We want to sell a spraying quadcopter through farm-machinery dealers. Their customers are contract sprayers and growers with steep, wet or small fields where a tractor can't go. It should carry 10 L of pesticide or liquid feed, empty the tank in one 9-minute flight and cover a strip about 4 m wide. They want fine, even drops, and to set the drop size separately from the rate. The dealers already stock a 12-cell pack with chargers: 44.4 V, 16 Ah, 156 x 192 x 70 mm, 4.2 kg. Use that one, and keep the average draw to 3.1 kW.

With that pack in and the tank dry, I'd like 15.8 kg. Open, it has to stay under 2.3 m from corner to corner over the propellers, because people take off from a trailer deck. For the drive home one person folds it without tools, and nothing may come off and get lost. It gets rained on, hosed down and covered in chemicals, so IP65. Pilots drop it into stubble, so count on landings at three times its full weight. A dealer's workshop should be able to change a propeller or a motor with hex keys.

We're planning 500 a year. The build cost should land around $3,000, and I don't want a big tooling bill before the first season. We have our own lathes, mills, laser, press brake, welding, printers and an assembly room. Around us are moulders of every sort, foundries, a forge, extruders, tube benders, composite shops, platers, a die cutter and a board house. Buy in whatever somebody else already makes well.

**Design reasoning**

## What 10 L asks of four rotors

The brief allows 15.8 kg dry and 10 kg of liquid. Adding up my pieces gives about 18.0 kg dry, so I size for 28.0 kg, or 69 N a rotor. The other load cases are one rotor at its full 150 N, and a landing at three times the weight: 3 x 275 N / 4 = 206 N on each leg.

Rotor size sits between power and span. Ideal hover power is inversely proportional to diameter, so 24-inch rotors would take 25 % more than 30-inch ones. Forty-inch rotors with 43 mm between tips would span 2.5 m even in a square. I take 30 inches (762 mm). The diagonal is 1,307 mm between axes, so the corners span 1,307 + 762 = 2,069 mm.

A motor of our own would need tools, balancing and sealing, which the cost aim rules out. I buy a complete power unit: 100 rpm/V motor, 80 A driver, clamp for a 35 mm tube and folding propeller, about 1.15 kg. It drives directly through its own bearings. I estimate 2.4 N m at 3,180 rpm in the loaded hover, against 2.5 rated and 5 peak. That is 2.4 x 333 rad/s = 0.8 kW at each shaft.

## A tank that passes through the frame

A flat tank on top of the frame has no low point: 10 mm left on a floor of about 0.14 m² is 1.4 L not sprayed. A tank slung below puts the filler under the plates and takes the battery's place. So the tank lies on the frame, and a sump goes down through a 166 x 200 mm well with 3 mm clear all round. Its outlet is 101 mm below the belly.

The tank is rotationally moulded HDPE with a 3 mm wall. At 500 a year, a blow mould wouldn't pay for itself. The battery tray hangs behind the sump. Its 20 mm lips hold the pack on four sides, and the 28 mm above the pack let it rise over the rear lip.

## Two plates for a frame

Two 2 mm plates of 6061-T6 stand 38 mm apart on extruded rails and clamp blocks. Full thrust at a rear root gives 150 N x 0.46 m = 69 N m, or 1.7 kN in each plate at 40 mm spacing. On four M4 screws that is 54 MPa of bearing. Carbon plates of the same thickness would weigh about 40 % less, but the price aim decides for aluminium, cut on our own laser without tools.

## Arms that fold past each other

The knuckles on one side are 466 mm apart, and each arm is 380 mm long to its rotor. Folded in one plane, the two arms would collide. The hinge axes therefore lean: front arms fold back and down to hooks 46 mm below the arm plane, rear arms forward and up to hooks 62 mm above it. The hooks are laminate with rubber liners, and a bead in each liner holds the tube. The front arms go first, with their blades trailing so that they pass the rear atomisers.

The arms are carbon tube, 35 x 32 mm. Where the tube leaves its spigot, 150 N x 0.323 m = 48 N m over 1,270 mm³ gives 38 MPa.

## Locking the knuckle by hand

At the knuckle, full thrust makes 150 N x 0.38 m = 57 N m. A latch that left this to the 20 mm wide hinge would put at least 2.9 kN on its lugs. Instead, a sleeve on the arm works as a union nut. Its M44 x 1.5 thread takes the fork, and its 45° cone draws the tongue against it. Over 40 mm the load is 1.4 kN. The sleeve also fits over both 42 mm halves with 0.1 mm of play, so it splints the joint. An O-ring keeps it from sliding when loose. Fork and tongue are turned and milled from 7075-T6.

## Drop size apart from flow

A pressure nozzle ties drop size to flow. A spinning disc sets it by speed, so each rotor gets an 82 mm atomiser beneath it; a separate boom would be one more thing to fold. A diaphragm pump for 5 L/min feeds all four through a flow meter and 1.5 mm metering holes.

Torque is the limit. At 0.3 L/min a disc, the liquid alone takes 0.005 kg/s x 2,094 rad/s x (0.040 m)² = 0.017 N m at 20,000 rpm. The motor is rated at 0.018, which leaves almost nothing for air and seal. The controller therefore slows the discs to about 13,500 rpm at 1.2 L/min. A larger motor would add mass at four arm ends.

## Legs for stubble

Each skid is one bent 18 x 2.5 mm aluminium tube with foam sleeves. A 206 N landing load at the middle of a sleeve has its longest lever at the bend, about 197 mm: 41 N m over 417 mm³ is 97 MPa, against roughly 240 for 6061-T6. If one skid takes the whole landing, 81 N m makes 195 MPa. A 1.5 mm wall would save 0.3 kg, but its 296 mm³ would then see 274 MPa, which is past yield. Turned sockets carry the legs, and blocks between the plates tie each socket to both.

## Current, leads and hoses

Four motors at 63 A draw 252 A in a burst. The anti-spark plug, rated at 300 A for 10 s, carries that and is the isolator. A distribution board feeds the motors and fuses the small loads.

Leads run inside the arms with two loose turns, which pay out as the arm folds. Rubber bungs seal the forks. Hoses run inside the front arms and are tied behind the rear ones, and no hose joint lies inside the frame.

## Processes at 500 a year

- Plates, lids, bands, tray and pump plate are laser-cut, then rolled or bent where needed.
- Rails, clamp halves and sleeves start as extrusions, which need only cheap dies.
- Round fittings are turned.
- Only the atomiser disc, its cover and the filler cap earn injection moulds. They carry vanes, a collar or a thread, and need draft and even walls.
- Gaskets and liners are die-cut.

## Assembly and service

The bottom plate takes the lower clamps, rails and posts. Arms with their power units drop in on dowels, the upper clamps follow, then board and electronics, then the top plate. Hooks, skids, pump and tank come next; atomisers, propellers and battery go on last.

A propeller comes off with four screws. A power unit needs its four clamp screws and key screw, the atomiser unscrewed, and its plugs pulled under the board lid. The tank covers that lid, so it has to come off first, by four screws from below, once the suction hose and the strainer with its switch lead are off. The plug passes the 18.5 mm knuckle bore.

## Check against the brief

Catches for the sleeves and a way to hold the folded rotors still have to be worked out, and the model has neither. They, the motor heat run and the load tests of knuckles and frame hold up its release.

- **10 L:** met by estimate, about 12.5 L to the brim.
- **Dry mass 15.8 kg:** missed, at about 18.0 kg. Aluminium plates and atomisers are much of the reason, and carbon plates can't save that much: would the buyer accept it?
- **2.3 m span:** met, 2.07 m.
- **3.1 kW and 9 minutes:** to be tested. With a half-full tank I expect about 2.7 kW for the rotors and 0.3 kW for spraying. Nine minutes at 3.1 kW is 465 Wh of the pack's 710.
- **Emptying rate:** 1.1 L/min is within the pump's range; to be tested with the discs, as is what stays on the nearly level floor round the sump.
- **Drop size apart from rate:** met by estimate down to drops of about 0.08 mm, to be measured; finer ones only at lower rates. Full disc speed holds to about 0.45 L/min in all. At 1.2 L/min and 13,500 rpm, the handbook formula for spinning discs gives 3.8 x √(0.072 N/m / (1,000 kg/m³ x 0.08 m)) / 1,414 rad/s = 0.08 mm with water. Anything finer mostly drifts off the field, so the disc motors can stay.
- **4 m strip and evenness:** to be tested.
- **Folding without tools, nothing loose:** no tools and no loose pieces, met. The fold itself is to be tested, since a front disc passes its skid by only about 4 mm. Holding the folded rotors is missed: nothing stops them from turning in transport. A short closed loop on the power unit can't go round a blade, whose tip is 341 mm from its pivot. It takes a captive strap or clip that opens, and that can't reach the propeller in flight.
- **IP65:** to be tested. Resistance to the chemicals isn't shown: oily mixes swell the EPDM cap gasket, which should become FKM, and the feed plate is bare aluminium and needs anodising.
- **Landing at three times the weight:** the skid tube holds by the sums above, in a level landing and with all the load on one skid. If one leg took it all, 824 N x 0.197 m = 162 N m would make about 390 MPa, past yield. The craft tips as one leg touches, which lowers that load, so a drop test has to show whether the tube must get stronger or the foot softer. Sockets, plates and tank feet are to be tested.
- **Workshop repairs:** propeller met; a motor also needs the tank off, and drawing its leads through the arm is to be tried. With hex keys alone that is missed, as the strainer's 26 mm hexagon takes a spanner; a plug in the switch lead below the belly would let the strainer stay on the tank.
- **$3,000:** not costed. Bought power units, laser-cut aluminium and the rotational mould serve it. The tooling bill isn't shown either: that mould, three injection moulds and the dies have to be priced before release.

Three weak spots remain. Hover torque is close to the motor's rating, and the centre of mass, with a full tank an estimated 17 mm behind the rotors' middle, loads the rear rotors about 4 % more. They then need just over 2.5 N m, slightly more than the motor is rated for, so they must pass a heat run with a full tank, or get a larger power unit. Hand-tightening draws a knuckle shut with perhaps 0.6 kN, less than full thrust asks and even less than the loaded hover's 69 N x 0.38 m / 0.04 m = 0.66 kN, so the joint may work slightly on every flight. The sleeve needs a fold-out grip for a harder pull, or a closer fit. Securing the sleeves is missed too: each needs a captive catch so that it can't unscrew in flight. The catch has to hold at whatever angle the sleeve comes tight, open by hand and let the sleeve slide back along the arm. The joint also needs a test under repeated full thrust. The plates and bands around the well need a load test before anyone flies it.

design.py (build123d, millimetres) builds the pieces and their assembly, and ends with product, the parts list, where each made piece names the folder of its shop programs. Its other words: bodies: what moves as one, the first standing still; joins: how the copies of a body hold; joints: a tree, each at 0 in the pose drawn; stops: copies that meet at the end of a range; cables: drawn only; order: each copy with the way it comes from, and how far; show: about six seconds of the product at work; bends: pressed aside as the other moves; carries: the load of its use; yearly: how many are made in a year; spec: the ratings, loads, sizes and flows of such a product; drives: what moves each axis; tools: tool points with their payload; balances: it walks, flies, swims or balances. Part 1 of 4:

FILE: design.py
"""Agricultural spraying quadcopter: 10 L tank, four folding arms, four spinning-disc atomisers.

The nose points to -y, the aircraft's left is +x, the skids stand on z = 0.
"""

import functools
import math
from bisect import bisect
from collections import namedtuple

from build123d import *


# ---- Frame: two plates with rails, bands and clamps between them
ARM_Z = 312  # height of the arm axes, the middle of the frame
FRAME_GAP = 38
PLATE_T = 2
DECK_Z, ROOF_Z = ARM_Z - FRAME_GAP / 2, ARM_Z + FRAME_GAP / 2  # the plates' inner faces
BELLY_Z, TOP_Z = DECK_Z - PLATE_T, ROOF_Z + PLATE_T  # and their outer ones
SIDE_X = 143
NOSE_Y = -322
TAIL_Y, TAIL_X = 360, 110
CORNER_R = 37
WELL_W, WELL_Y, WELL_R, WELL_T = 166, (-184, 16), 20, 1  # the walled opening for the tank's sump
BAND_T, BAND_INSET = 1.5, 2.2
SEAM = 1  # the frame's seams, and the leads where they enter it, are filled with sealant that isn't drawn
TAB_L, TAB_PLAY, TAB_X, TAB_FROM_END = 12, 0.3, 42, 14
RAIL_W, RAIL_WEB, RAIL_FLANGE = 10, 1.6, 5
RAIL_SCREWS_Y = (-196, -82, 48, 146)
POST_D, POSTS = 8, ((78, -302), (66, 344))
HATCH, HATCHES_Y, BOARD_HATCH, HATCH_RIM = (116, 72), (-266, 278), (150, 140), 14  # nose, tail and board
LID_T, LID_GASKET_T = 1, 2.1  # the lid stops on its nuts, with the foam squeezed to their height
LID_PITCH = 45  # the longest span between a lid's screws
DRAIN_D, DRAINS = 6, ((-30, -200), (30, 225))  # duckbills in the belly let out what gets in
CLEAR = {2.5: 2.9, 3: 3.4, 4: 4.5, 5: 5.5, 6: 6.6}  # clearance holes, ISO 273 medium
CLINCH = {3: (4.2, 6.3, 1.5), 4: (5.4, 7.9, 2)}  # self-clinching nuts: shank, body, height

# ---- Arm roots and folding knuckles
FRONT_SWEEP, REAR_SWEEP = -27, 26  # from crosswise
FRONT_ROOT_Y, REAR_ROOT_Y = -237, 186  # middle of the clamp's outer face
FRONT_NECK, REAR_NECK = 30, 65  # from that face to the knuckle
CLAMP_W, CLAMP_L, CLAMP_SPLIT = 48, 30, 1
CLAMP_BOLTS = (20, 38)  # spacing along the arm and across it
CLAMP_POCKET = (7.5, 5)  # for the heads of the two bolts that draw the halves shut
SHANK_D, SHANK_L, SHANK_BORE = 30, 30, 25
DOWEL_D, DOWEL_L, DOWEL_IN = 3, 6, 2.5  # clocks the fork in its clamp
NECK_D, KNUCKLE_D, KNUCKLE_BORE = 36, 42, 18.5  # an XT60 plug passes the bore
CONE_Z = 17  # the sleeve is a union nut: its greased 45 degree cone centres the tongue and draws it onto the fork
LOCK_D, LOCK_PITCH, LOCK_RELIEF, LOCK_Z = 44, 1.5, 3, (-26, -15)  # M44 x 1.5 on the fork
MOUTH_BREAK, MOUTH_FROM, MOUTH_INSET = 1.2, 55, 1  # the bore's edge is chamfered for the loom, all round but for the lugs
PIVOT_OFF, PIVOT_D, PIVOT_GRIP, LUG_R = 14.5, 5, 0.04, 5  # a spring pin, tight in its eyes and to one side of the leads
LUG_SPAN, LUG_MID, LUG_PLAY = 20, 11, 0.1
RELIEF_X, RELIEF_DEPTH, RELIEF_R = 7, 14, 3  # room for the other half as the arm folds
TONGUE_L, SPIGOT_L, SPIGOT_BORE, GLUE_PLAY = 21, 36, 29, 0.15
TUBE_PIN_Z, TUBE_PIN_L, TUBE_PIN_BORE = 31, 4, 26  # a flush dowel clocks the tube on the tongue, which has a hole for each arm
SLEEVE_D, SLEEVE_Z, SLEEVE_PLAY = 49, (-25, 29), 0.1
WIPER, WIPER_GROOVE, WIPER_Z = (34.5, 1.5), (37.5, 2), 25.5  # an O-ring in the sleeve's lip grips the tube
FLUTES, FLUTE_DEPTH = 16, 1
TUBE_D, TUBE_BORE = 35, 32
ARM_L = 380  # knuckle to rotor axis
PORT_X, PORT = -135, (22, 10)  # a port under each tube, for the hose or as a drain; from the rotor axis
PORT_LINING, PORT_FLANGE = 1, (2, 1.5)  # a bonded grommet guards the hose there, and stops the sleeve: its wall, and its flange's width and height
TIES_Z, TIE_W, TIE_T = (80, 207), 3.6, 1  # two ties hold the hose behind each rear arm; from the knuckle
BUNG_L, BUNG_D = 10, 26.8  # a split rubber insert seals each fork round its leads
HOOK_X, HOOK_RISE, HOOK_DROP = 184, 62, 46  # where the folded rear and front arms lie; a front disc has to pass over its skid
FRONT_HOOK_Y, REAR_HOOK_Y = -36, 20  # a front hook takes its tube inboard of a sleeve that is slid out to the pod
HOOK_T, HOOK_R, HOOK_SEAT_R, HOOK_WAIST, HOOK_HEEL = 8, 34, 22.5, (21, 20), 9
HOOK_WRAP, HOOK_TILT, HOOK_BOLT_Z = 110, 8, 5.5
LIP_WRAP, LIP_L = 60, 30  # a lower hook's jaw runs out in a straight lip, which leads the tube in
LINER_T, LINER_R, LINER_SCREW_R, LINER_SCREW_STEP = 4, 32, 28, 75  # a rubber C on the hook's face
LINER_SEAT, LINER_BEAD_R, LINER_BEAD_AT, LINER_OFF = (36.8, 35.2), 3, 21.3, 2  # the tube passes the oval seat aslant, and snaps in behind a bead

# ---- Power units, bought whole: motor, driver, lamp, tube clamp and folding propeller; heights from the joint between base and motor
CANT, CANT_X = 2, -89  # each motor's axis leans in toward its foot; the tube's axis crosses the base's top face there
POD_D, POD_STEP_Z, POD_FLOOR_Z, POD_FLOOR_D = 88.6, -21, -26, 76
DIE_DRAFT, POD_STEP_BREAK, POD_EDGE_R = 2, 0.8, 3.3
CRADLE_X, CRADLE_WALL, TUBE_END_X = -100, 3, -56
EAR_X, EAR_Y, EAR_W, EAR_T, LEDGE_W = (-92, -80), 23.5, 55, 5, 46
CAP_GAP, CAP_RIBS_X, CAP_RIB_W, KEY_X = 0.8, (-93, -74, -56), 10, -65
SLOT_X, SLOT_L, SLOT_W = -83, 26, 16  # hose and lead leave the arm here
HANGER_R, HANGER_THREAD = 25, 8  # four M3 under the pod take the atomiser
LAMP_X = -56
LEADS_X, LEADS_Z, LEADS_BEND_X = -32, -9, -50  # the unit's own leads leave the end of its tube socket under the motor, and rise into the tube
MOTOR_FOOT_T = 2
STATOR_D, STATOR_POST_D, STATOR_Z, AIR_GAP = 81, 38, (9, 29), 0.3
BELL_Z, BELL_SEAM_Z, BELL_RIM_Z, BELL_BOSS_D = (3, 39), 34, 36.5, 44
BELL_ROOF_Z, BELL_VENTS, BELL_VENT_R, BELL_VENT_D = 33, 8, 33, 14
PILOT_D, PILOT_H, PILOT_PLAY, HUB_BORE = 24, 2, (0.08, 0.3), 12  # a pilot on the bell centres the hub, with play across and above it
HUB_PCD = 31  # four M4, the usual propeller pattern
HUB_L, HUB_W, HUB_DISC_D, HUB_T, HUB_PAD_T, HUB_PAD_X = 106, 26, 42, 6, 8, 16
BLADE_PIVOT, PIVOT_POST_D = 40, 12
HUB_POST_X, HUB_POST_D, HUB_PLATE_T, PLATE_SCREW_L = 21, 8, 3, 10
WAIST_L, WAIST_W = 36, 12  # the hub's screws and their driver pass the top plate here
ROOT_D, ROOT_T, ROOT_PLAY = 29, 13, 0.2
ROOT_BLEND = 1.5  # from the neck into the eye
BLADE_WASHER_D, BLADE_WASHER_T = 25, (1, 1.2)  # the propeller's friction washers, under and over each eye, brake a folded blade
ROTOR_D = 762
BLADE_SWING = 116.4  # each way, until the blade's neck meets the hub's screw post
# Blade stations: distance from the pivot, leading and trailing edge, thickness, pitch angle, rise
BLADE = [(0, 13, -13, 4.4, 0, 0), (17, 13, -13, 4.4, 0, 0), (31, 16, -18, 4.4, 14, 0), (52, 23, -29, 4.4, 20, 0.5), (80, 27, -37, 4.3, 19, 1),
         (120, 26, -35, 4.1, 15.5, 2), (180, 22, -28, 3.6, 11.5, 4), (245, 17, -21, 3, 9, 6), (302, 12, -16, 2.4, 7.5, 8),
         (329, 7, -14, 2, 7, 9), (ROTOR_D / 2 - BLADE_PIVOT, -1, -12, 1.6, 7, 9.5)]
BLADE_EDGES, BLADE_CAMBER = (1.4, 1), 0.03  # leading and trailing edge thickness
BLUNT_EDGE, BLUNT_RUN = 4, 36  # the neck is blunt, and its edges thin out over that length

# ---- Atomisers; heights as for the pods
MOUNT_D, MOUNT_H, MOUNT_RECESS = 40, 16, (32, 13.5)
MOUNT_RING, MOUNT_RING_SEAT = (33, 1.5), (36, 1.1)  # an O-ring in the mount's rim seals the hollow stem against the pod's floor
HANGER_POST_D = 6
INLET_TURN = 45  # the inlet lies between two ears, so that a driver passes it
STEM_FLAT, STEM_NUT = 7.3, (19, 4)  # a flat clocks the stem in the ear plate, and a nut in the mount holds it
LEAD_PLUG, LEAD_PLUG_AT, LEAD_PLUG_WAY = (9, 19, 5.5, 7), (-54, 17, -37), (-1, -0.15, 0)  # the plug in its lead: body and nose, across and long
EAR_PLATE_T, EAR_PLATE_R = 3, 5
STEM_D, STEM_BORE, STEM_HOLLOW, STEM_THREAD, STEM_THREAD_L = 20, 12, 17, 16, 7
FLARE_Z, FLARE_D, FLANGE_D, FLANGE_T, FLANGE_SCREW_R = -114, 25, 36, 4, 15.3
CAN_D, CAN_Z, CAN_FLOOR, CAN_HOLE = 38, (-164, -133), 3, 10
FINS, FIN_PITCH, FIN_GROOVE = 6, 3.5, (1.5, 1)
SPINNER_D, SPINNER_L, SPINNER_SCREW_Y, SPINDLE_D = 24, 25, 8, 5  # the atomiser's motor
FEED_D, FEED_T, FEED_BOSS_W, FEED_BOSS_L = 36, 10, 14, 37
INLET_R, CHANNEL_D, CHANNEL_DOWN, OUTLET_R = 27, 3.3, 7, 10.5  # channel and outlet
SEAL_D, SEAL_T = 10, 3
DISC_D, DISC_TOP_D, DISC_EYE_D, DISC_Z, DISC_WALL, DISC_SLIT = 82, 60, 28, (-190, -176), 1.8, 1
DISC_COLLAR_H = 1.3  # a collar round the eye runs close under the feed plate, so that the vanes draw little air
DISC_HUB_D, DISC_HUB_H, DISC_FLAT, VANES, VANE_T, VANE_R = 15, 4, 1.5, 12, 1.3, 28
BUSH_D, BUSH_Z, BUSH_BORE = 9, (-182.5, -177.5), 4.02  # the nut clamps a knurled steel bush, which is moulded in
TEETH, TOOTH_H, DISC_GROOVE = 72, 1.5, 0.5  # a groove leads the film to each tooth of the rim

# ---- Tank. Stations: y, half width, underside, top of the rim, crown, fullness, how far the flank tucks under
TANK = [(-333, 34, 350, 360, 362, 2.6, 0), (-331, 49, 347.5, 362, 366, 2.6, 0), (-326, 65, 346.3, 363.5, 373, 2.6, 0), (-318, 77, 346, 364, 382, 2.6, 0),
        (-295, 95, 344, 364, 403, 2.5, 1), (-262, 112, 342, 363, 424, 2.3, 2), (-228, 125, 341, 362, 437, 2.1, 3), (-195, 133, 341, 362, 444, 1.95, 4),
        (-150, 138, 341, 362, 447.5, 1.85, 6), (-70, 139, 341, 362, 447, 1.8, 8), (10, 139, 341, 362, 441, 1.85, 8), (75, 138, 341, 362, 433.5, 1.95, 7),
        (135, 134, 341, 362, 424.5, 2.1, 6), (195, 122, 341, 361, 412, 2.25, 5), (250, 103, 341, 360, 398, 2.45, 3), (288, 82, 341, 360, 385, 2.5, 1),
        (306, 65, 341.3, 359.5, 374, 2.5, 0), (314, 48, 343, 358.5, 365, 2.5, 0), (316, 32, 346, 358, 360, 2.5, 0)]
TANK_DOME = (0.12, 0.35, 0.58, 0.78, 0.93, 1)  # the corners that a section's top is rounded from, as shares of its half width
SCOOP_R, SCOOP_ENDS, SCOOP_EDGE = 64, ((83, -145, 463), (145, 110, 444)), 6  # a round-ended groove each side of the spine: the centres of its ends
TANK_WALL, TANK_PARTING_Z, TANK_UNDER_Z, TANK_EDGE = 3, 355, 341, 20
# Sump levels: z, half width, front, back
SUMP, SUMP_R = [(346, 91, -192, 24), (335, 80, -181, 13), (252, 78, -179, 11), (214, 62, -164, 0), (190, 24, -114, -66)], 20
FILLER_Y, FILLER_D, FILLER_PITCH, FILLER_Z = 132, 100, 5, (432, 450)  # neck and cap have a moulded buttress thread of two turns
FILLER_PLAY = 1.8  # off the neck, for the scatter of rotational moulding; the thread is 3 deep
FILLER_R, FILLER_HOLE = 3.5, 80  # the neck is moulded shut; what the hole saw leaves is the gasket's land
COLLAR_W = 4  # the step that the neck stands on
CAP_D, CAP_H, CAP_TOP_T, CAP_RIBS, CAP_VENT = 106, 19.5, 2.6, 24, 6
CAP_SEAT_D, CAP_RUN_OUT = 99.6, 4  # the gasket's seat behind the thread
CAP_GASKET_T, CAP_GASKET_SET, CAP_GASKET_BORE = 2, 0.3, 86
BASKET_RIM_D, BASKET_FOOT_D, BASKET_H, BASKET_WALL = 84, 64, 55, 1
FEET_X, FEET_Y, FOOT_D = 106, (-175, 110), 26  # the tank's floor rests on four blind bosses, which are spin-welded into it
FOOT_HOLE, FOOT_SPIGOT_H, FOOT_THREAD = 18, 12, 12
INSERT_D, INSERT_L, INSERT_IN = 10, 10, 1  # a threaded insert M6 is screwed into each, and bears on its pillar's tip
PILLAR_D, PILLAR_TIP_D, PILLAR_HOLE = 11, 9, 9.3  # the tank's screws pass through the frame inside pillars
OUTLET_Y, OUTLET_HOLE, BOSS_D, BOSS_H, STRAINER_THREAD, STRAINER_HEX_H = -90, 30, 40, 12, 20, 8

# ---- Skids
SKID_D, SKID_WALL, SKID_X, SKID_R, LEG_RAKE = 18, 2.5, 254, 104, 36
LEG_X, LEG_Y = 90, 256  # where a leg's axis meets the belly
FOAM_D, FOAM_BORE, FOAM_L, FOAM_Y = 32, 17.5, 165, 200
SOCKET_D, SOCKET_L, SOCKET_FLOOR, SOCKET_BOLT, SOCKET_SCREWS = 24, 46, 24, 35, (0, 10)
SOCKET_BORE, LEG_BLOCK = 18.3, (22, 12)

# ---- Under the nose
PUMP_PLATE_Y, PUMP_PLATE_T, PUMP_PLATE_W, PUMP_PLATE_Z = -288, 3, 76, (120, 240)
STRUT_X, STRUT_W, STRUT_FOOT = 20, 22, 20
STAY_W, STAY_Z, STAY_LEAN, STAY_FOOT = 12, 246, 50, 22  # a middle strut leans back to the belly
PUMP_Y, PUMP_Z, PUMP_PORT_X, PUMP_MOTOR_D = -258, 145, 20, 46
PUMP_HEAD_D, PUMP_HEAD_X = 40, 48
PUMP_SCREWS = [(s * 32, z) for s in (-1, 1) for z in (128, 166)]
PUMP_INLET_Z, PUMP_OUTLET_Z = 113, 170
PUMP_LEAD_AT, PUMP_LEAD_LEAN, PUMP_LEAD_L = (42, -250, PUMP_Z + 22), 27, 35  # its lead leans forward, up to a plug
METER_Z, METER_D = (196, 246), 24
METER_SCREWS = [(s * x, z) for s in (-1, 1) for x, z in ((27, 232), (23, 212))]
CAMERA_Y, CAMERA_Z, CAMERA_SIZE, CAMERA_LAMP_X = -312, 260, (98, 26, 36), 33
YOKE_SCREW_X, YOKE_SCREW_Y = 18, -297
ANTENNA_OFF, ANTENNA_BASE_L, WHIP_L, SMA_D = 44, 30, 108, 6.35
MAST_AT, MAST_D, MAST_SEAT_D, MAST_SEAT_H, GPS_D, GPS_Z = (92, 337), 6, 18, 14, 56, (394, 406)

# ---- Battery and electronics
TRAY_T, TRAY_R, TRAY_W, TRAY_Y, TRAY_Z, TRAY_LIP = 2, 2, 166, (22, 222), 189, 20  # a lip on all four sides: the pack is lifted in over the rear one
UPRIGHTS_Y, UPRIGHT_W, TRAY_FOOT = (37, 207), 18, 18
BATTERY = (156, 192, 70)
STRIP, STRIP_X = (10, 190, 2), 69  # rubber strips from lip to lip
STRAP_Y, STRAP_W, STRAP_T, STRAP_LAP = 100, 20, 1.5, 130
# The second strap hangs through the tray's windows, its spare length doubled back: its y, and x, z and radius of its corners
SPARE_STRAP_Y, SPARE_LAP_Z = 160, 150
SPARE_STRAP = [(-15, 191, 1.5), (-15, 180, 8), (-7, 158, 30), (-12, 122, 40), (0, 88, 25), (28, 78, 30), (62, 94, 30), (79, 126, 40), (80, 168, 15), (58, 182, 4),
               (58, 191, 1.5)]
BUCKLE, BUCKLE_AT, BUCKLE_LEAN = (22, 28, 3), (46, 84), 25  # its ring: along, across and wire
ISOLATOR_AT, ISOLATOR_BOLTS = (-113, 72), 38
BOARD_SIZE, BOARD_T, BOARD_Y, BOARD_HOLES, STANDOFF_H = (104, 96), 2, 104, (94, 86), 10
CONTROLLER_AT, POWER_MODULE_AT, RECEIVER_AT = (18, 278), (-38, 290), (-14, -250)
TEE_REACH, TEE_LUG_Y, TEE_LUG_H = 20, 11, 8  # every hose joint lies outside, under the belly
CLIP_W, CLIP_T = 9, 0.5
HOSE_EXIT, HOSE_HOLE = 22, 10  # a front hose leaves by the belly, so far behind its clamp
HOSE_D, MAIN_HOSE_D, SUCTION_D = 6, 8, 10
POWER_D, SIGNAL_D, SPRAY_LEAD_D, BATTERY_LEAD_D, BRAID_D = 4.5, 2.5, 3.5, 6.5, 16
# In a knuckle's bore and in the belly grommet: two offsets from the middle, and the diameter
IN_BORE = {"plus": (4.7, 0.6, POWER_D), "minus": (-4.7, 0.6, POWER_D), "signal": (-2.2, 5, SIGNAL_D), "spray": (2, 4.9, SPRAY_LEAD_D), "hose": (0, -4.2, HOSE_D)}
NOSE_LEADS = [(2, 4.2, 3.5), (0, 0, 3), (-2, -4.2, 2.5)]  # pump, flow meter, empty-tank switch

UP, DOWN = (Align.CENTER, Align.CENTER, Align.MIN), (Align.CENTER, Align.CENTER, Align.MAX)


def sin(a):
    return math.sin(math.radians(a))


def cos(a):
    return math.cos(math.radians(a))


def tan(a):
    return math.tan(math.radians(a))


def ring_of(r, count, start=0):
    return [(r * cos(start + 360 * k / count), r * sin(start + 360 * k / count)) for k in range(count)]


def both_sides(points):
    return [(s * x, y) for x, y in points for s in (1, -1)]


# ---- The four arms. Front ones fold back and down, rear ones forward and up, each in the plane through its hook.
Arm = namedtuple("Arm", "name side front root out knuckle fold_side fold_axis fold tube pod spin blades")
TUBE_IN_POD = Pos(CANT_X, 0, 0) * Rot(0, -CANT, 0) * Pos(-CANT_X, 0, 0)


def lay_arm(name, side, front, blades):
    sweep, y, neck, hook_y = (FRONT_SWEEP, FRONT_ROOT_Y, FRONT_NECK, FRONT_HOOK_Y) if front else (REAR_SWEEP, REAR_ROOT_Y, REAR_NECK, REAR_HOOK_Y)
    out = Vector(side * cos(sweep), sin(sweep), 0)
    root = Vector(side * (SIDE_X - CLAMP_W / 2 * abs(sin(sweep))), y, ARM_Z)
    knuckle = root + out * neck
    to_hook = Vector(side * HOOK_X, hook_y, ARM_Z + (-HOOK_DROP if front else HOOK_RISE)) - knuckle
    fold_side = (to_hook - out * to_hook.dot(out)).normalized()
    along, across = to_hook.dot(out), to_hook.dot(fold_side) - PIVOT_OFF
    fold = math.degrees(math.atan2(across, along) + math.asin(PIVOT_OFF / math.hypot(along, across)))
    tube = Plane(knuckle + out * ARM_L, x_dir=out, z_dir=(0, 0, 1)).location
    return Arm(name, side, front, root, out, knuckle, fold_side, out.cross(fold_side), round(fold, 1), tube, tube * TUBE_IN_POD.inverse(), -side if front else side, blades)


ARMS = [lay_arm("front left", 1, True, 20), lay_arm("front right", -1, True, 46), lay_arm("rear left", 1, False, 10), lay_arm("rear right", -1, False, 40)]
BLADE_LAGS = [(-6, 16), (4, -6), (10, -38), (0, 12)]
# From locked to the pod, to the port's grommet, or to the first hose tie
SLEEVE_TRAVEL = [stop - SLEEVE_Z[1] for stop in (ARM_L + CRADLE_X - 1, ARM_L + PORT_X - PORT[0] / 2 - PORT_FLANGE[0], *[TIES_Z[0] - TIE_W / 2] * 2)]
SLEEVES_OUT = [SLEEVE_TRAVEL[0], 0, 0, 0]

# ---- Sizes that follow from those above
HUB_Z = BELL_Z[1]
BLADE_Z = HUB_Z + HUB_PAD_T + BLADE_WASHER_T[0] + ROOT_T / 2
HUB_PLATE_Z = BLADE_Z + ROOT_T / 2 + BLADE_WASHER_T[1]
EAR_PLATE_Z = POD_FLOOR_Z - MOUNT_H - EAR_PLATE_T
FEED_Z = CAN_Z[0] - FEED_T
BUSH_MID = sum(BUSH_Z) / 2
LEAD_HOLE_D, LEAD_HOLE_Z, LEAD_HOLE_TURN = LEAD_PLUG[0] + 1, POD_FLOOR_Z - 7, 145  # the plug passes it
SKID_Z = FOAM_D / 2
SKID_HEIGHT = math.hypot(SKID_X - LEG_X, BELLY_Z - SKID_Z)  # in the skid's own plane
SKID_SPLAY = math.degrees(math.atan2(SKID_X - LEG_X, BELLY_Z - SKID_Z))
SKID_CORNER = LEG_Y + SKID_HEIGHT * tan(LEG_RAKE)
LEG_LEAN = math.degrees(math.acos(cos(SKID_SPLAY) * cos(LEG_RAKE)))  # from vertical
BOARD_Z = DECK_Z + STANDOFF_H
BATTERY_Z = TRAY_Z + TRAY_T + STRIP[2]
SUMP_Z = SUMP[-1][0]
CAP_Z = FILLER_Z[1] + CAP_GASKET_T - CAP_GASKET_SET  # the cap's ceiling
LID_Z = TOP_Z + CLINCH[3][2]
STAY_RISE = BELLY_Z - PUMP_PLATE_T / 2 - STAY_Z
STAY_Y = PUMP_PLATE_Y + PUMP_PLATE_T / 2 + STAY_RISE * tan(STAY_LEAN)  # where its foot begins
FOOT_H = TANK_UNDER_Z - TOP_Z
HOOKS_Y = (FRONT_HOOK_Y - (HOOK_T + LINER_T) / 2, REAR_HOOK_Y + (HOOK_T + LINER_T) / 2)  # each plate lies between its liner and its arm's knuckle


def leg_way(side, end):
    """Down along a leg from the belly."""
    return Vector(side * sin(SKID_SPLAY) * cos(LEG_RAKE), end * sin(LEG_RAKE), -cos(SKID_SPLAY) * cos(LEG_RAKE))


LEGS = [Plane((s * LEG_X, e * LEG_Y, BELLY_Z), x_dir=(leg_way(s, e).X, leg_way(s, e).Y, 0), z_dir=(0, 0, 1)).location for s in (1, -1) for e in (-1, 1)]
CLAMPS = [Plane(a.root - a.out * CLAMP_L / 2, x_dir=a.out, z_dir=(0, 0, 1)).location for a in ARMS]
CLAMP_HOLES = [(i * CLAMP_BOLTS[0] / 2, j * CLAMP_BOLTS[1] / 2) for i in (-1, 1) for j in (-1, 1)]
CLAMP_DRAW = [(0, j * CLAMP_BOLTS[1] / 2) for j in (-1, 1)]
POD_EARS = [(x, s * EAR_Y) for x in EAR_X for s in (-1, 1)]
HUB_SCREWS = ring_of(HUB_PCD / 2, 4, 45)


def spot(place, x=0, y=0, z=0):
    return (place * Pos(x, y, z)).position


def plan(v):
    return (v.X, v.Y)


def lid_row(side):
    """Screws evenly spaced along one side of an opening."""
    run = side - 2 * HATCH_RIM
    spans = math.ceil(run / LID_PITCH)
    return [run * k / spans - run / 2 for k in range(spans + 1)]


def lid_holes(size):
    wide, long = size
    return [(x, s * (long + HATCH_RIM) / 2) for x in lid_row(wide) for s in (-1, 1)] + both_sides([((wide + HATCH_RIM) / 2, y) for y in lid_row(long)])


CLAMP_SCREWS = [plan(spot(c, *h)) for c in CLAMPS for h in CLAMP_HOLES]
LEG_SCREWS = [plan(spot(leg, x)) for leg in LEGS for x in SOCKET_SCREWS]
RAIL_SCREWS = both_sides([(SIDE_X - RAIL_W / 2, y) for y in RAIL_SCREWS_Y])
FEET = both_sides([(FEET_X, y) for y in FEET_Y])
HATCHES = [*[(HATCH, y) for y in HATCHES_Y], (BOARD_HATCH, BOARD_Y)]
LID_SCREWS = [(x, y0 + y) for size, y0 in HATCHES for x, y in lid_holes(size)]
CLAMP_ACCESS = [plan(spot(c, *h)) for c in CLAMPS for h in CLAMP_DRAW]
BOARD_MOUNTS = [(i * BOARD_HOLES[0] / 2, j * BOARD_HOLES[1] / 2) for i in (-1, 1) for j in (-1, 1)]
STANDOFFS = [(x, BOARD_Y + y) for x, y in BOARD_MOUNTS]
TRAY_SCREWS = both_sides([(TRAY_W / 2 + TRAY_FOOT - 6, y) for y in UPRIGHTS_Y])
STRUT_SCREWS = both_sides([(STRUT_X, PUMP_PLATE_Y + STRUT_FOOT - 5)]) + [(0, STAY_Y + STAY_FOOT - 6)]
YOKE_SCREWS = both_sides([(YOKE_SCREW_X, YOKE_SCREW_Y)])
ISOLATOR_SCREWS = [(ISOLATOR_AT[0], ISOLATOR_AT[1] + s * ISOLATOR_BOLTS / 2) for s in (-1, 1)]
TEE_Z, HOSE_LANE_X = BELLY_Z - TEE_LUG_H, SIDE_X - RAIL_W / 2 - TEE_LUG_Y
TEES = [Location((s * HOSE_LANE_X, RAIL_SCREWS_Y[1], TEE_Z), -s * 90) for s in (1, -1)]
MAIN_TEE = Pos(PUMP_PORT_X, PUMP_Y, TEE_Z)
TEE_SCREWS = [plan(spot(t, 0, TEE_LUG_Y)) for t in (*TEES, MAIN_TEE)]  # the side tees and the hose clips hang on the rails' screws
CLIP_SCREWS = RAIL_SCREWS[4:]
DECK_NUTS = TRAY_SCREWS + STRUT_SCREWS + TEE_SCREWS[2:]
HOSE_EXITS = [plan(spot(c, -CLAMP_L / 2 - HOSE_EXIT)) for c in CLAMPS[:2]]
CAMERA_LEAD_AT, CAMERA_LEAD_HOLE = (0, YOKE_SCREW_Y - 6), 10
PUMP_LEADS_AT, PUMP_LEADS_HOLE = (108, -150), 20
GPS_LEAD_AT, GPS_LEAD_HOLE = (MAST_AT[0] + 2, MAST_AT[1] - 17), 8

# The frame's left edge from nose to tail
_front = ARMS[0].root
NOSE_CORNER = (_front.X - (_front.Y - NOSE_Y) * tan(-FRONT_SWEEP), NOSE_Y)
NOSE_START, FRONT_SHOULDER = (plan(spot(CLAMPS[0], CLAMP_L / 2, s * CLAMP_W / 2)) for s in (-1, 1))
REAR_SHOULDER, TAIL_START = (plan(spot(CLAMPS[2], CLAMP_L / 2, s * CLAMP_W / 2)) for s in (-1, 1))
FRAME_EDGE = [NOSE_CORNER, FRONT_SHOULDER, REAR_SHOULDER, TAIL_START, (TAIL_X, TAIL_Y)]
RAIL_Y = (FRONT_SHOULDER[1] + SEAM, REAR_SHOULDER[1] - SEAM)


def band_line(start, corner):
    """The middle of a band's left half: its end, its corner, and the way from the one to the other."""
    way = (Vector(corner) - Vector(start)).normalized()
    inward, inset = Vector(-abs(way.Y), way.X * math.copysign(1, way.Y)), BAND_INSET + BAND_T / 2
    end = Vector(start) + inward * inset
    reach = (corner[1] - math.copysign(inset, corner[1]) - end.Y) / way.Y
    return end + way * SEAM, end + way * reach, way


NOSE_BAND, TAIL_BAND = band_line(NOSE_START, NOSE_CORNER), band_line(TAIL_START, (TAIL_X, TAIL_Y))
BAND_R = CORNER_R - BAND_INSET - BAND_T / 2
ANTENNAS = [Plane(a.root - a.out * BAND_INSET + Vector(-a.side * sin(-FRONT_SWEEP), -cos(FRONT_SWEEP)) * ANTENNA_OFF, x_dir=(0, 0, -1), z_dir=a.out).location
            for a in ARMS[:2]]


def band_tabs(band):
    end, corner, way = band
    near, turn = end + way * TAB_FROM_END, math.degrees(math.atan2(way.Y, way.X))
    return [place for s in (1, -1) for place in (Location((s * near.X, near.Y), s * turn), Location((s * TAB_X, corner.Y), 0))]


# ---- The distribution board's sockets: x, y on the board and the heading of the mouth
_x, _y = BOARD_SIZE[0] / 2, BOARD_SIZE[1] / 2
MOTOR_SOCKETS = [(_x, -22, 0), (-_x, -22, 180), (_x, 24, 0), (-_x, 24, 180)]
XT60_PINS = (7.2, 15.35, 2.7)  # spacing, distance behind the mouth, hole
ARM_SOCKETS = [(_x, 3, 0), (-_x, 3, 180), (33, _y, 90), (-33, _y, 90)]  # motor signal and atomiser of each arm
PUMP_SOCKET, METER_SOCKET, LEVEL_SOCKET, LINK_SOCKET = [(x, -_y, -90) for x in (32, 17, 5, -24)]  # 5, 3, 2 and 7 ways: no plug fits another's socket
HARNESS_SOCKET, MODULE_SOCKET = (7, _y, 90), (-16.8, _y, 90)
BATTERY_PADS = [(-8, -26), (-8, -12)]  # plus, minus

# ---- Half sections of the turned pieces: (radius, z) or (radius, z, chamfer)
_k, _b = KNUCKLE_D / 2, KNUCKLE_BORE / 2


def fork_section(neck):
    end, step = -neck - SHANK_L, -RELIEF_DEPTH - 5
    return [(_b, LUG_R), (_k, LUG_R), (_k, LOCK_Z[1]), (LOCK_D / 2, LOCK_Z[1] - 1), (LOCK_D / 2, LOCK_Z[0], 1), (NECK_D / 2, LOCK_Z[0]), (NECK_D / 2, -neck, 0.4),
            (SHANK_D / 2, -neck), (SHANK_D / 2, end, 0.8), (SHANK_BORE / 2, end, 0.8), (SHANK_BORE / 2, step), (_b, step + (SHANK_BORE / 2 - _b) / tan(59))]


_spigot, _lip, _groove, _slip = (TUBE_BORE - GLUE_PLAY) / 2, TUBE_D / 2 + 0.2, WIPER_GROOVE[1] / 2, _k + SLEEVE_PLAY / 2
TONGUE = [(_b, -LUG_R), (_k, -LUG_R), (_k, CONE_Z), (_k + CONE_Z - TONGUE_L, TONGUE_L), (_spigot, TONGUE_L), (_spigot, TONGUE_L + SPIGOT_L, 0.8),
          (SPIGOT_BORE / 2, TONGUE_L + SPIGOT_L, 0.5), (SPIGOT_BORE / 2, TUBE_PIN_Z + 6), (TUBE_PIN_BORE / 2, TUBE_PIN_Z + 3), (TUBE_PIN_BORE / 2, TONGUE_L - 1),
          (_b, RELIEF_DEPTH + 1.5)]
SLEEVE = [(SLEEVE_D / 2, SLEEVE_Z[0], 0.8), (SLEEVE_D / 2, SLEEVE_Z[1], 1.5), (_lip, SLEEVE_Z[1], 0.4), (_lip, WIPER_Z + _groove), (WIPER_GROOVE[0] / 2, WIPER_Z + _groove),
          (WIPER_GROOVE[0] / 2, WIPER_Z - _groove), (_lip, WIPER_Z - _groove), (_lip, CONE_Z + _k - _lip), (_slip, CONE_Z + _k - _slip), (_slip, LOCK_Z[1] + LOCK_RELIEF),
          (LOCK_D / 2 + 0.2, LOCK_Z[1] + LOCK_RELIEF), (LOCK_D / 2 + 0.2, LOCK_Z[1]), (LOCK_D / 2, LOCK_Z[1]), (LOCK_D / 2, SLEEVE_Z[0], 0.3)]
STEM_HOLE = STEM_THREAD + 0.3
MOUNT = [(STEM_HOLE / 2, POD_FLOOR_Z - MOUNT_H), (MOUNT_D / 2, POD_FLOOR_Z - MOUNT_H, 0.8), (MOUNT_D / 2, POD_FLOOR_Z, 0.8), (MOUNT_RING_SEAT[0] / 2, POD_FLOOR_Z, 0.2),
         (MOUNT_RING_SEAT[0] / 2, POD_FLOOR_Z - MOUNT_RING_SEAT[1]), (MOUNT_RECESS[0] / 2, POD_FLOOR_Z - MOUNT_RING_SEAT[1], 0.2),
         (MOUNT_RECESS[0] / 2, POD_FLOOR_Z - MOUNT_RECESS[1]), (STEM_HOLE / 2, POD_FLOOR_Z - MOUNT_RECESS[1])]
_seat = EAR_PLATE_Z + EAR_PLATE_T
STEM_RELIEF_D, STEM_RELIEF_L = STEM_THREAD - 1.6, 2
STEM_HOLLOW_Z = EAR_PLATE_Z - 8
STEM = [(STEM_HOLLOW / 2, CAN_Z[1] - 2), (SPINNER_D / 2, CAN_Z[1] - 2, 0.4), (SPINNER_D / 2, CAN_Z[1]), (FLANGE_D / 2, CAN_Z[1], 0.3), (FLANGE_D / 2, CAN_Z[1] + FLANGE_T, 0.4),
        (FLARE_D / 2, CAN_Z[1] + FLANGE_T), (STEM_D / 2, FLARE_Z), (STEM_D / 2, EAR_PLATE_Z), (STEM_THREAD / 2, EAR_PLATE_Z), (STEM_THREAD / 2, _seat),
        (STEM_RELIEF_D / 2, _seat), (STEM_RELIEF_D / 2, _seat + STEM_RELIEF_L),
        (STEM_THREAD / 2, _seat + STEM_RELIEF_L), (STEM_THREAD / 2, _seat + STEM_THREAD_L, 0.7), (STEM_BORE / 2, _seat + STEM_THREAD_L),
        (STEM_BORE / 2, STEM_HOLLOW_Z + (STEM_HOLLOW - STEM_BORE) / 2 / tan(59)), (STEM_HOLLOW / 2, STEM_HOLLOW_Z)]
CAN = [(CAN_HOLE / 2, CAN_Z[0]), (CAN_D / 2, CAN_Z[0], 0.8), (CAN_D / 2, CAN_Z[1], 0.8), (SPINNER_D / 2 + 0.05, CAN_Z[1], 0.4),
       (SPINNER_D / 2 + 0.05, CAN_Z[0] + CAN_FLOOR), (CAN_HOLE / 2, CAN_Z[0] + CAN_FLOOR)]
FINS_Z = [CAN_Z[1] - 6 - k * FIN_PITCH for k in range(FINS)]  # lower edges of the grooves
SOCKET_BACK = math.ceil(SOCKET_D / 2 * tan(LEG_LEAN))
SOCKET = [(0, -SOCKET_BACK), (SOCKET_D / 2, -SOCKET_BACK), (SOCKET_D / 2, SOCKET_L, 0.8), (SOCKET_BORE / 2, SOCKET_L, 0.6), (SOCKET_BORE / 2, SOCKET_FLOOR), (0, SOCKET_FLOOR)]
POST = [(0, 0), (POST_D / 2, 0, 0.3), (POST_D / 2, FRAME_GAP, 0.3), (0, FRAME_GAP)]
_plug = FOOT_HOLE / 2 - 0.5
FOOT = [(INSERT_D / 2, 0), (FOOT_D / 2, 0, 0.5), (FOOT_D / 2, FOOT_H), (_plug, FOOT_H), (_plug, FOOT_H + FOOT_SPIGOT_H, 1), (0, FOOT_H + FOOT_SPIGOT_H), (0, FOOT_THREAD),
        (INSERT_D / 2, FOOT_THREAD)]
PILLAR_L = FRAME_GAP + PLATE_T + INSERT_IN
PILLAR = [(CLEAR[6] / 2, 0), (PILLAR_D / 2, 0), (PILLAR_D / 2, FRAME_GAP), (PILLAR_TIP_D / 2, FRAME_GAP), (PILLAR_TIP_D / 2, PILLAR_L, 0.3), (CLEAR[6] / 2, PILLAR_L)]
BOSS = [(STRAINER_THREAD / 2, -BOSS_H), (BOSS_D / 2, -BOSS_H, 1), (BOSS_D / 2, 0), (OUTLET_HOLE / 2 - 0.5, 0), (OUTLET_HOLE / 2 - 0.5, TANK_WALL, 0.5),
        (STRAINER_THREAD / 2, TANK_WALL)]
MAST_SEAT = [(MAST_D / 2, 0), (MAST_SEAT_D / 2, 0), (MAST_SEAT_D / 2, 3, 0.5), (MAST_D / 2 + 2.5, 3), (MAST_D / 2 + 2.5, MAST_SEAT_H, 0.5), (MAST_D / 2, MAST_SEAT_H)]


# ================================ Sketches that several pieces share
def chamfered(points):
    """The corners of an outline; one with a third figure is broken by that much."""
    out = []
    for before, (x, y, *c), after in zip([points[-1], *points], points, [*points[1:], points[0]]):
        for px, py, *_ in (before, after) if c else ():
            step = c[0] / math.hypot(px - x, py - y)
            out.append((x + (px - x) * step, y + (py - y) * step))
        out += [] if c else [(x, y)]
    return out


def half_section(points):
    with BuildSketch(Plane.XZ) as section:
        Polygon(*chamfered(points), align=None)
    return section.sketch


def round_section(points):
    """A half section whose corners with a third figure are rounded to that radius."""
    with BuildSketch(Plane.XZ) as section:
        Polygon(*[p[:2] for p in points], align=None)
        for r, z, *radius in points:
            if radius:
                fillet(section.vertices().sort_by_distance((r, z, 0))[0], radius[0])
    return section.sketch


def between(rows, y):
    """The row at y, on curves that pass through the given rows and never overshoot them."""
    rates = [[(v - u) / (b[0] - a[0]) for u, v in zip(a, b)] for a, b in zip(rows, rows[1:])]
    slopes = [rates[0], *([2 * p * q / (p + q) if p * q > 0 else 0 for p, q in zip(a, b)] for a, b in zip(rates, rates[1:])), rates[-1]]
    k = min(max(bisect([r[0] for r in rows], y) - 1, 0), len(rows) - 2)
    h = rows[k + 1][0] - rows[k][0]
    t = (y - rows[k][0]) / h
    return [(1 + 2 * t) * (1 - t) ** 2 * a + t * (1 - t) ** 2 * h * p + t * t * (3 - 2 * t) * b + t * t * (t - 1) * h * q
            for a, b, p, q in zip(rows[k], rows[k + 1], slopes[k], slopes[k + 1])]


def well_outline(wall):
    with BuildSketch() as outline:
        with Locations((0, sum(WELL_Y) / 2)):
            RectangleRounded(WELL_W + 2 * wall, WELL_Y[1] - WELL_Y[0] + 2 * wall, WELL_R + wall)
    return outline.sketch


def frame_outline():
    with BuildSketch() as outline:
        Polygon(*FRAME_EDGE, *[(-x, y) for x, y in FRAME_EDGE[::-1]], align=None)
        fillet([v for v in outline.vertices() if min(abs(v.Y - NOSE_Y), abs(v.Y - TAIL_Y)) < 1], CORNER_R)
        add(well_outline(WELL_T), mode=Mode.SUBTRACT)
        with Locations(*band_tabs(NOSE_BAND), *band_tabs(TAIL_BAND)):
            Rectangle(TAB_L + 2 * TAB_PLAY, BAND_T + 2 * TAB_PLAY, mode=Mode.SUBTRACT)
        for spots, d in ((CLAMP_SCREWS + RAIL_SCREWS, CLEAR[4]), (LEG_SCREWS, CLEAR[5]), (both_sides(POSTS), CLEAR[3])):
            with Locations(*spots):
                Circle(d / 2, mode=Mode.SUBTRACT)
    return outline.sketch


# ================================ Frame
def make_bottom_plate():
    with BuildPart() as plate:
        with BuildSketch():
            add(frame_outline())
            for spots, d in ((STANDOFFS + YOKE_SCREWS + ISOLATOR_SCREWS, CLEAR[3]), (DECK_NUTS, CLINCH[4][0]), ([CAMERA_LEAD_AT], CAMERA_LEAD_HOLE),
                             ([PUMP_LEADS_AT], PUMP_LEADS_HOLE), (FEET, CLEAR[6]), (HOSE_EXITS, HOSE_HOLE), (DRAINS, DRAIN_D)):
                with Locations(*spots):
                    Circle(d / 2, mode=Mode.SUBTRACT)
            with Locations(ISOLATOR_AT):
                RectangleRounded(QS8[0] + 0.8, QS8[1] + 0.8, 1, mode=Mode.SUBTRACT)  # QS8 panel socket
        extrude(amount=PLATE_T)
    return plate.part


def make_top_plate():
    with BuildPart() as plate:
        with BuildSketch():
            add(frame_outline())
            for size, y in HATCHES:
                with Locations((0, y)):
                    RectangleRounded(*size, 10, mode=Mode.SUBTRACT)
            for spots, d in ((LID_SCREWS, CLINCH[3][0]), (FEET, PILLAR_HOLE), (CLAMP_ACCESS, CLAMP_POCKET[0]), ([MAST_AT], CLEAR[MAST_D]), ([GPS_LEAD_AT], GPS_LEAD_HOLE)):
                with Locations(*spots):
                    Circle(d / 2, mode=Mode.SUBTRACT)
        extrude(amount=PLATE_T)
    return plate.part


def band(line, holes):
    """A U of strip that stands between the plates on its tabs."""
    end, corner, _ = line
    with BuildPart() as strip:
        with BuildSketch():
            with BuildLine():
                FilletPolyline(plan(end), plan(corner), (-corner.X, corner.Y), (-end.X, end.Y), radius=BAND_R)
                offset(amount=BAND_T / 2, kind=Kind.INTERSECTION)
            make_face()
            with Locations(*[Location((s * end.X, end.Y), s * math.degrees(math.atan2(-line[2].X, line[2].Y))) for s in (1, -1)]):
                Rectangle(4 * BAND_T, 2 * BAND_T, align=(Align.CENTER, Align.MAX), mode=Mode.SUBTRACT)  # square ends
        extrude(amount=FRAME_GAP / 2, both=True)
        with Locations(*band_tabs(line)):
            Box(TAB_L, BAND_T, FRAME_GAP + 2 * PLATE_T)
        for place, d in holes:
            with Locations(place):
                Cylinder(d / 2, 10, mode=Mode.SUBTRACT)
    return strip.part


SMA_HOLE, STATUS_HOLE = 6.5, 6


def make_nose_band():
    return band(NOSE_BAND, [(Pos(0, 0, -ARM_Z) * a, SMA_HOLE) for a in ANTENNAS])


def make_tail_band():
    return band(TAIL_BAND, [(Location((0, TAIL_BAND[1].Y, 0), (90, 0, 0)), STATUS_HOLE)])

def make_well_wall():
    """A rolled strip that springs out against both plates and shuts the frame's inside off from the well."""
    with BuildPart() as wall:
        with BuildSketch():
            add(well_outline(WELL_T))
            add(well_outline(0), mode=Mode.SUBTRACT)
            with Locations((0, WELL_Y[0])):
                Rectangle(SEAM, 4 * WELL_T, mode=Mode.SUBTRACT)
        extrude(amount=FRAME_GAP / 2 + PLATE_T, both=True)
    return wall.part


_h = FRAME_GAP / 2
RAIL_SECTION = [(0, -_h), (0, _h), (-RAIL_W, _h), (-RAIL_W, _h - RAIL_FLANGE), (-RAIL_WEB - 1, _h - RAIL_FLANGE), (-RAIL_WEB, _h - RAIL_FLANGE - 1),
                (-RAIL_WEB, RAIL_FLANGE + 1 - _h), (-RAIL_WEB - 1, RAIL_FLANGE - _h), (-RAIL_W, RAIL_FLANGE - _h), (-RAIL_W, -_h)]


def make_side_rail():
    """An extruded channel, mitred to the clamps; upside down it serves the other side."""
    with BuildPart() as rail:
        with BuildSketch(Plane.XZ.offset(-RAIL_Y[1])):
            Polygon(*RAIL_SECTION, align=None)
        extrude(amount=RAIL_Y[1] - RAIL_Y[0])
        for y, sweep, keep in zip(RAIL_Y, (FRONT_SWEEP, REAR_SWEEP), (Keep.TOP, Keep.BOTTOM)):
            split(bisect_by=Plane((0, y, 0), z_dir=(-sin(sweep), cos(sweep), 0)), keep=keep)
        with Locations(*[(-RAIL_W / 2, y) for y in RAIL_SCREWS_Y]):
            Cylinder(2, FRAME_GAP, mode=Mode.SUBTRACT)  # M4
        with Locations(*[Location((0, y, s * HOOK_BOLT_Z), (0, 90, 0)) for y in HOOKS_Y for s in (-1, 1)]):
            Cylinder(CLINCH[4][0] / 2, 2 * RAIL_WEB, mode=Mode.SUBTRACT)
    return rail.part


POST_THREAD = 9


def make_frame_post():
    with BuildPart() as post:
        revolve(half_section(POST), Axis.Z)
        with Locations((0, 0, FRAME_GAP), Location((0, 0, 0), (180, 0, 0))):
            Hole(1.5, POST_THREAD)  # M3
    return post.part


def clamp_half(lower):
    """Half of a root clamp, below the arm's axis: an extrusion, bored for the fork's shank."""
    with BuildPart() as half:
        with Locations((0, 0, -FRAME_GAP / 2)):
            Box(CLAMP_L, CLAMP_W, (FRAME_GAP - CLAMP_SPLIT) / 2, align=UP)
        Cylinder(SHANK_D / 2, CLAMP_L, rotation=(0, 90, 0), mode=Mode.SUBTRACT)
        with Locations(*CLAMP_HOLES):
            Cylinder(2, FRAME_GAP, mode=Mode.SUBTRACT)  # M4
        with Locations(*[Location((x, y, -FRAME_GAP / 2), (180, 0, 0)) for x, y in CLAMP_DRAW]):
            if lower:
                Hole(2)  # M4
            else:
                CounterBoreHole(CLEAR[4] / 2, CLAMP_POCKET[0] / 2, CLAMP_POCKET[1])
        if lower:
            Cylinder(DOWEL_D / 2, FRAME_GAP, mode=Mode.SUBTRACT)
    return half.part


def make_lower_clamp():
    return clamp_half(True)


def make_upper_clamp():
    return clamp_half(False)


def cover(size, hole, thickness, window):
    """A lid for an opening of that size; with a window, its gasket."""
    with BuildPart() as part:
        with BuildSketch():
            RectangleRounded(size[0] + 2 * HATCH_RIM, size[1] + 2 * HATCH_RIM, 16)
            if window:
                RectangleRounded(*size, 10, mode=Mode.SUBTRACT)
            with Locations(*lid_holes(size)):
                Circle(hole / 2, mode=Mode.SUBTRACT)
        extrude(amount=thickness)
    return part.part


def make_hatch_lid():
    return cover(HATCH, CLEAR[3], LID_T, False)


def make_board_lid():
    return cover(BOARD_HATCH, CLEAR[3], LID_T, False)


def make_hatch_gasket():
    return cover(HATCH, CLINCH[3][1] + 0.2, LID_GASKET_T, True)


def make_board_gasket():
    return cover(BOARD_HATCH, CLINCH[3][1] + 0.2, LID_GASKET_T, True)


def jaw(lip):
    """A C with round tips that opens toward +x."""
    wrap, wide = LIP_WRAP if lip else HOOK_WRAP, HOOK_R - HOOK_SEAT_R
    with BuildSketch() as c:
        arc = CenterArc((0, 0), HOOK_R - wide / 2, 180 - wrap, wrap + HOOK_WRAP, mode=Mode.PRIVATE)
        SlotArc(arc, wide)
        if lip:
            SlotCenterPoint(arc @ 0 - arc % 0 * lip / 2, arc @ 0, wide)
    return c.sketch


def hook_seat(rise):
    return Location((HOOK_X - SIDE_X, rise - LINER_OFF), HOOK_TILT)


LINER_SCREWS = [(-LINER_SCREW_R * cos(k * LINER_SCREW_STEP), LINER_SCREW_R * sin(k * LINER_SCREW_STEP)) for k in (-1, 0, 1)]


def hook_plate(rise, lip=0):
    """Lies flat: x outward from the rail, y toward its jaw. Its heel reaches in over the frame's plate."""
    seat, heel = hook_seat(rise), Vector(-HOOK_HEEL, FRAME_GAP / 2 + PLATE_T + 2)
    waist = Vector(HOOK_WAIST[0], HOOK_WAIST[1] / 2)

    def tangent(point, hand):
        away = point - seat.position
        return plan(seat.position + away.normalized().rotate(Axis.Z, hand * math.degrees(math.acos(HOOK_R / away.length))) * HOOK_R)

    with BuildPart() as hook:
        with BuildSketch():
            Polygon((0, -FRAME_GAP / 2), (waist.X / 2, -FRAME_GAP / 2), (waist.X, -waist.Y), plan(waist), tangent(waist, 1), plan(seat.position), tangent(heel, -1),
                    plan(heel), (heel.X, heel.Y - 1.5), (0, heel.Y - 1.5), align=None)
            with Locations(seat):
                Circle(HOOK_SEAT_R, mode=Mode.SUBTRACT)
                add(jaw(lip))
        extrude(amount=HOOK_T)
        with Locations(seat), Locations(*LINER_SCREWS):
            Hole(1.5)  # M3
        with Locations(*[Location((0, s * HOOK_BOLT_Z, HOOK_T / 2), (0, 90, 0)) for s in (-1, 1)]):
            Cylinder(CLEAR[4] / 2, 2 * waist.X + 2, mode=Mode.SUBTRACT)
    return hook.part


def make_arm_hook():
    return hook_plate(HOOK_RISE)


def make_lower_hook():
    return hook_plate(HOOK_DROP, LIP_L)


def make_hook_liner():
    """About the middle of its hook's jaw."""
    tube = (LINER_OFF * sin(HOOK_TILT), LINER_OFF * cos(HOOK_TILT))
    with BuildPart() as liner:
        with BuildSketch():
            Circle(LINER_R)
            with Locations(tube):
                SlotOverall(*LINER_SEAT, rotation=90, mode=Mode.SUBTRACT)
                far = 2 * LINER_R
                Polygon((0, 0), (0, -far), (far, 0), (-far * cos(HOOK_WRAP), far * sin(HOOK_WRAP)), align=None, mode=Mode.SUBTRACT)
                with Locations((-LINER_BEAD_AT * cos(HOOK_WRAP), LINER_BEAD_AT * sin(HOOK_WRAP))):
                    Circle(LINER_BEAD_R)
            with Locations(*LINER_SCREWS):
                Circle(CLEAR[3] / 2, mode=Mode.SUBTRACT)
        extrude(amount=LINER_T)
    return liner.part


# ================================ Folding knuckle: z along the arm, x toward the fold, the pin along y
def knuckle_waste(lugs):
    """What is milled off the end of a knuckle half that lies below z = 0; its lugs stand beyond the butt face, round about the pin."""
    with BuildPart() as waste:
        with BuildSketch() as relief:
            with Locations((RELIEF_X, 0)):
                Rectangle(KNUCKLE_D, 2 * KNUCKLE_D, align=(Align.MIN, Align.CENTER))
            for width, y in lugs:
                with Locations((PIVOT_OFF + LUG_R, y)):
                    Rectangle(KNUCKLE_D, width, align=(Align.MAX, Align.CENTER), mode=Mode.SUBTRACT)
            edge = max(y + width / 2 for width, y in lugs)
            fillet([v for v in relief.vertices() if abs(v.X - RELIEF_X) < 0.01 and abs(abs(v.Y) - edge) < 0.01], RELIEF_R)
        extrude(amount=-RELIEF_DEPTH)
        Box(2 * KNUCKLE_D, 2 * KNUCKLE_D, 2 * LUG_R, align=UP)
        for width, y in lugs:
            with Locations(Location((PIVOT_OFF, y, 0), (90, 0, 0))):
                Cylinder(LUG_R, width, mode=Mode.SUBTRACT)
    return waste.part


MOUTH_R, MOUTH_DEPTH = KNUCKLE_BORE / 2 - MOUTH_INSET, MOUTH_INSET + MOUTH_BREAK


def mouth_chamfer():
    """What is taken off the bore's edge in that butt face."""
    with BuildPart() as waste:
        vee = half_section([(MOUTH_R, -MOUTH_DEPTH), (MOUTH_R + MOUTH_DEPTH, 0), (MOUTH_R, 0)])
        revolve(Rot(0, 0, MOUTH_FROM) * vee, Axis.Z, 360 - 2 * MOUTH_FROM)
        with Locations(*[(MOUTH_R * cos(MOUTH_FROM), s * MOUTH_R * sin(MOUTH_FROM)) for s in (1, -1)]):
            Cone(0, MOUTH_DEPTH - 0.02, MOUTH_DEPTH - 0.02, align=DOWN)
    return waste.part


FORK_LUG_W = (LUG_SPAN - LUG_MID) / 2 - LUG_PLAY
FORK_LUGS, TONGUE_LUGS = [(FORK_LUG_W, s * (LUG_SPAN - FORK_LUG_W) / 2) for s in (-1, 1)], [(LUG_MID, 0)]


def knuckle_frame(arm):
    return Plane(arm.knuckle, x_dir=arm.fold_side, z_dir=arm.out)


def dowel_ways(arms):
    """Straight down, as the knuckle of each of these arms sees it."""
    return [Vector(-a.fold_side.Z, -a.fold_axis.Z, 0) for a in arms]


def fork(neck, arms):
    with BuildPart() as part:
        revolve(half_section(fork_section(neck)), Axis.Z)
        add(knuckle_waste(FORK_LUGS), mode=Mode.SUBTRACT)
        add(mouth_chamfer(), mode=Mode.SUBTRACT)
        with Locations(Location((PIVOT_OFF, 0, 0), (90, 0, 0))):
            Cylinder(PIVOT_D / 2, KNUCKLE_D, mode=Mode.SUBTRACT)
        with Locations(*[Plane((0, 0, -neck - CLAMP_L / 2), z_dir=way) for way in dowel_ways(arms)]):
            Cylinder(DOWEL_D / 2 + 0.05, SHANK_D, align=UP, mode=Mode.SUBTRACT)
    return part.part


def make_front_fork():
    return fork(FRONT_NECK, ARMS[:2])


def make_rear_fork():
    return fork(REAR_NECK, ARMS[2:])


def make_tongue():
    with BuildPart() as part:
        revolve(half_section(TONGUE), Axis.Z)
        add(knuckle_waste(TONGUE_LUGS), rotation=(180, 0, 0), mode=Mode.SUBTRACT)
        add(mouth_chamfer(), rotation=(180, 0, 0), mode=Mode.SUBTRACT)
        with Locations(*[Plane((0, 0, TUBE_PIN_Z), z_dir=way) for way in dowel_ways(ARMS)]):
            Cylinder(DOWEL_D / 2, TUBE_D, align=UP, mode=Mode.SUBTRACT)
        with Locations(Location((PIVOT_OFF, 0, 0), (90, 0, 0))):
            Cylinder(PIVOT_D / 2, KNUCKLE_D, mode=Mode.SUBTRACT)
    return part.part


def fluted(r):
    """The sleeve's extruded outline, with lands at the radius r."""
    floor, pitch = SLEEVE_D / 2 - FLUTE_DEPTH, 360 / FLUTES
    return [(q * cos((k + f) * pitch), q * sin((k + f) * pitch)) for k in range(FLUTES) for q, f in ((r, 0), (floor, 0.12), (floor, 0.4), (r, 0.52))]


FLUTED_STOCK_R = SLEEVE_D / 2 + 0.6


def make_locking_sleeve():
    with BuildPart() as sleeve:
        with BuildSketch(Plane.XY.offset(SLEEVE_Z[0])):
            Polygon(*fluted(FLUTED_STOCK_R), align=None)
        extrude(amount=SLEEVE_Z[1] - SLEEVE_Z[0])
        revolve(half_section(SLEEVE), Axis.Z, mode=Mode.INTERSECT)
    return sleeve.part


# ================================ Bought power unit: z up the motor's axis, the arm comes from -x
POD = [(0, 0), (POD_D / 2, 0), (POD_D / 2 + tan(DIE_DRAFT) * POD_STEP_Z, POD_STEP_Z, POD_EDGE_R), (POD_FLOOR_D / 2 + POD_STEP_BREAK, POD_STEP_Z),
       (POD_FLOOR_D / 2, POD_STEP_Z - POD_STEP_BREAK), (POD_FLOOR_D / 2 - 4 * tan(DIE_DRAFT), POD_FLOOR_Z, POD_EDGE_R), (0, POD_FLOOR_Z)]
MOTOR_CORE = [(0, 0), (POD_D / 2, 0), (POD_D / 2, MOTOR_FOOT_T, 0.6), (STATOR_POST_D / 2, MOTOR_FOOT_T), (STATOR_POST_D / 2, STATOR_Z[0]), (STATOR_D / 2, STATOR_Z[0]),
              (STATOR_D / 2, STATOR_Z[1]), (0, STATOR_Z[1])]
BELL = [(0, BELL_ROOF_Z), (STATOR_D / 2 + AIR_GAP, BELL_ROOF_Z), (STATOR_D / 2 + AIR_GAP, BELL_Z[0]), (POD_D / 2, BELL_Z[0], 0.3),
        (POD_D / 2, BELL_SEAM_Z - 0.4), (POD_D / 2 - 0.4, BELL_SEAM_Z), (POD_D / 2, BELL_SEAM_Z + 0.4), (POD_D / 2, BELL_RIM_Z, 1.2),
        (BELL_BOSS_D / 2 + 2.5, BELL_RIM_Z), (BELL_BOSS_D / 2, HUB_Z), (PILOT_D / 2, HUB_Z), (PILOT_D / 2, HUB_Z + PILOT_H, 0.5), (0, HUB_Z + PILOT_H)]


def oblong(x0, x1, width, radius):
    with BuildSketch() as outline:
        with Locations(((x0 + x1) / 2, 0)):
            RectangleRounded(x1 - x0, width, radius)
    return outline.sketch


def along_arm(r, x0, x1, z=0):
    return Solid.make_cylinder(r, x1 - x0, Plane((x0, 0, z), x_dir=(0, 0, -1 if z >= 0 else 1), z_dir=(1, 0, 0)))


def round_tube(r, x0, x1):
    """A cylinder about the tube's axis, as the pod sees it."""
    return TUBE_IN_POD * along_arm(r, x0, x1)


KEY_SEAT = TUBE_IN_POD * Pos(KEY_X, 0, TUBE_D / 2 + CRADLE_WALL)
NECK_R, CHANNEL_END = TUBE_D / 2 + CRADLE_WALL, -POD_FLOOR_D / 2 + 10
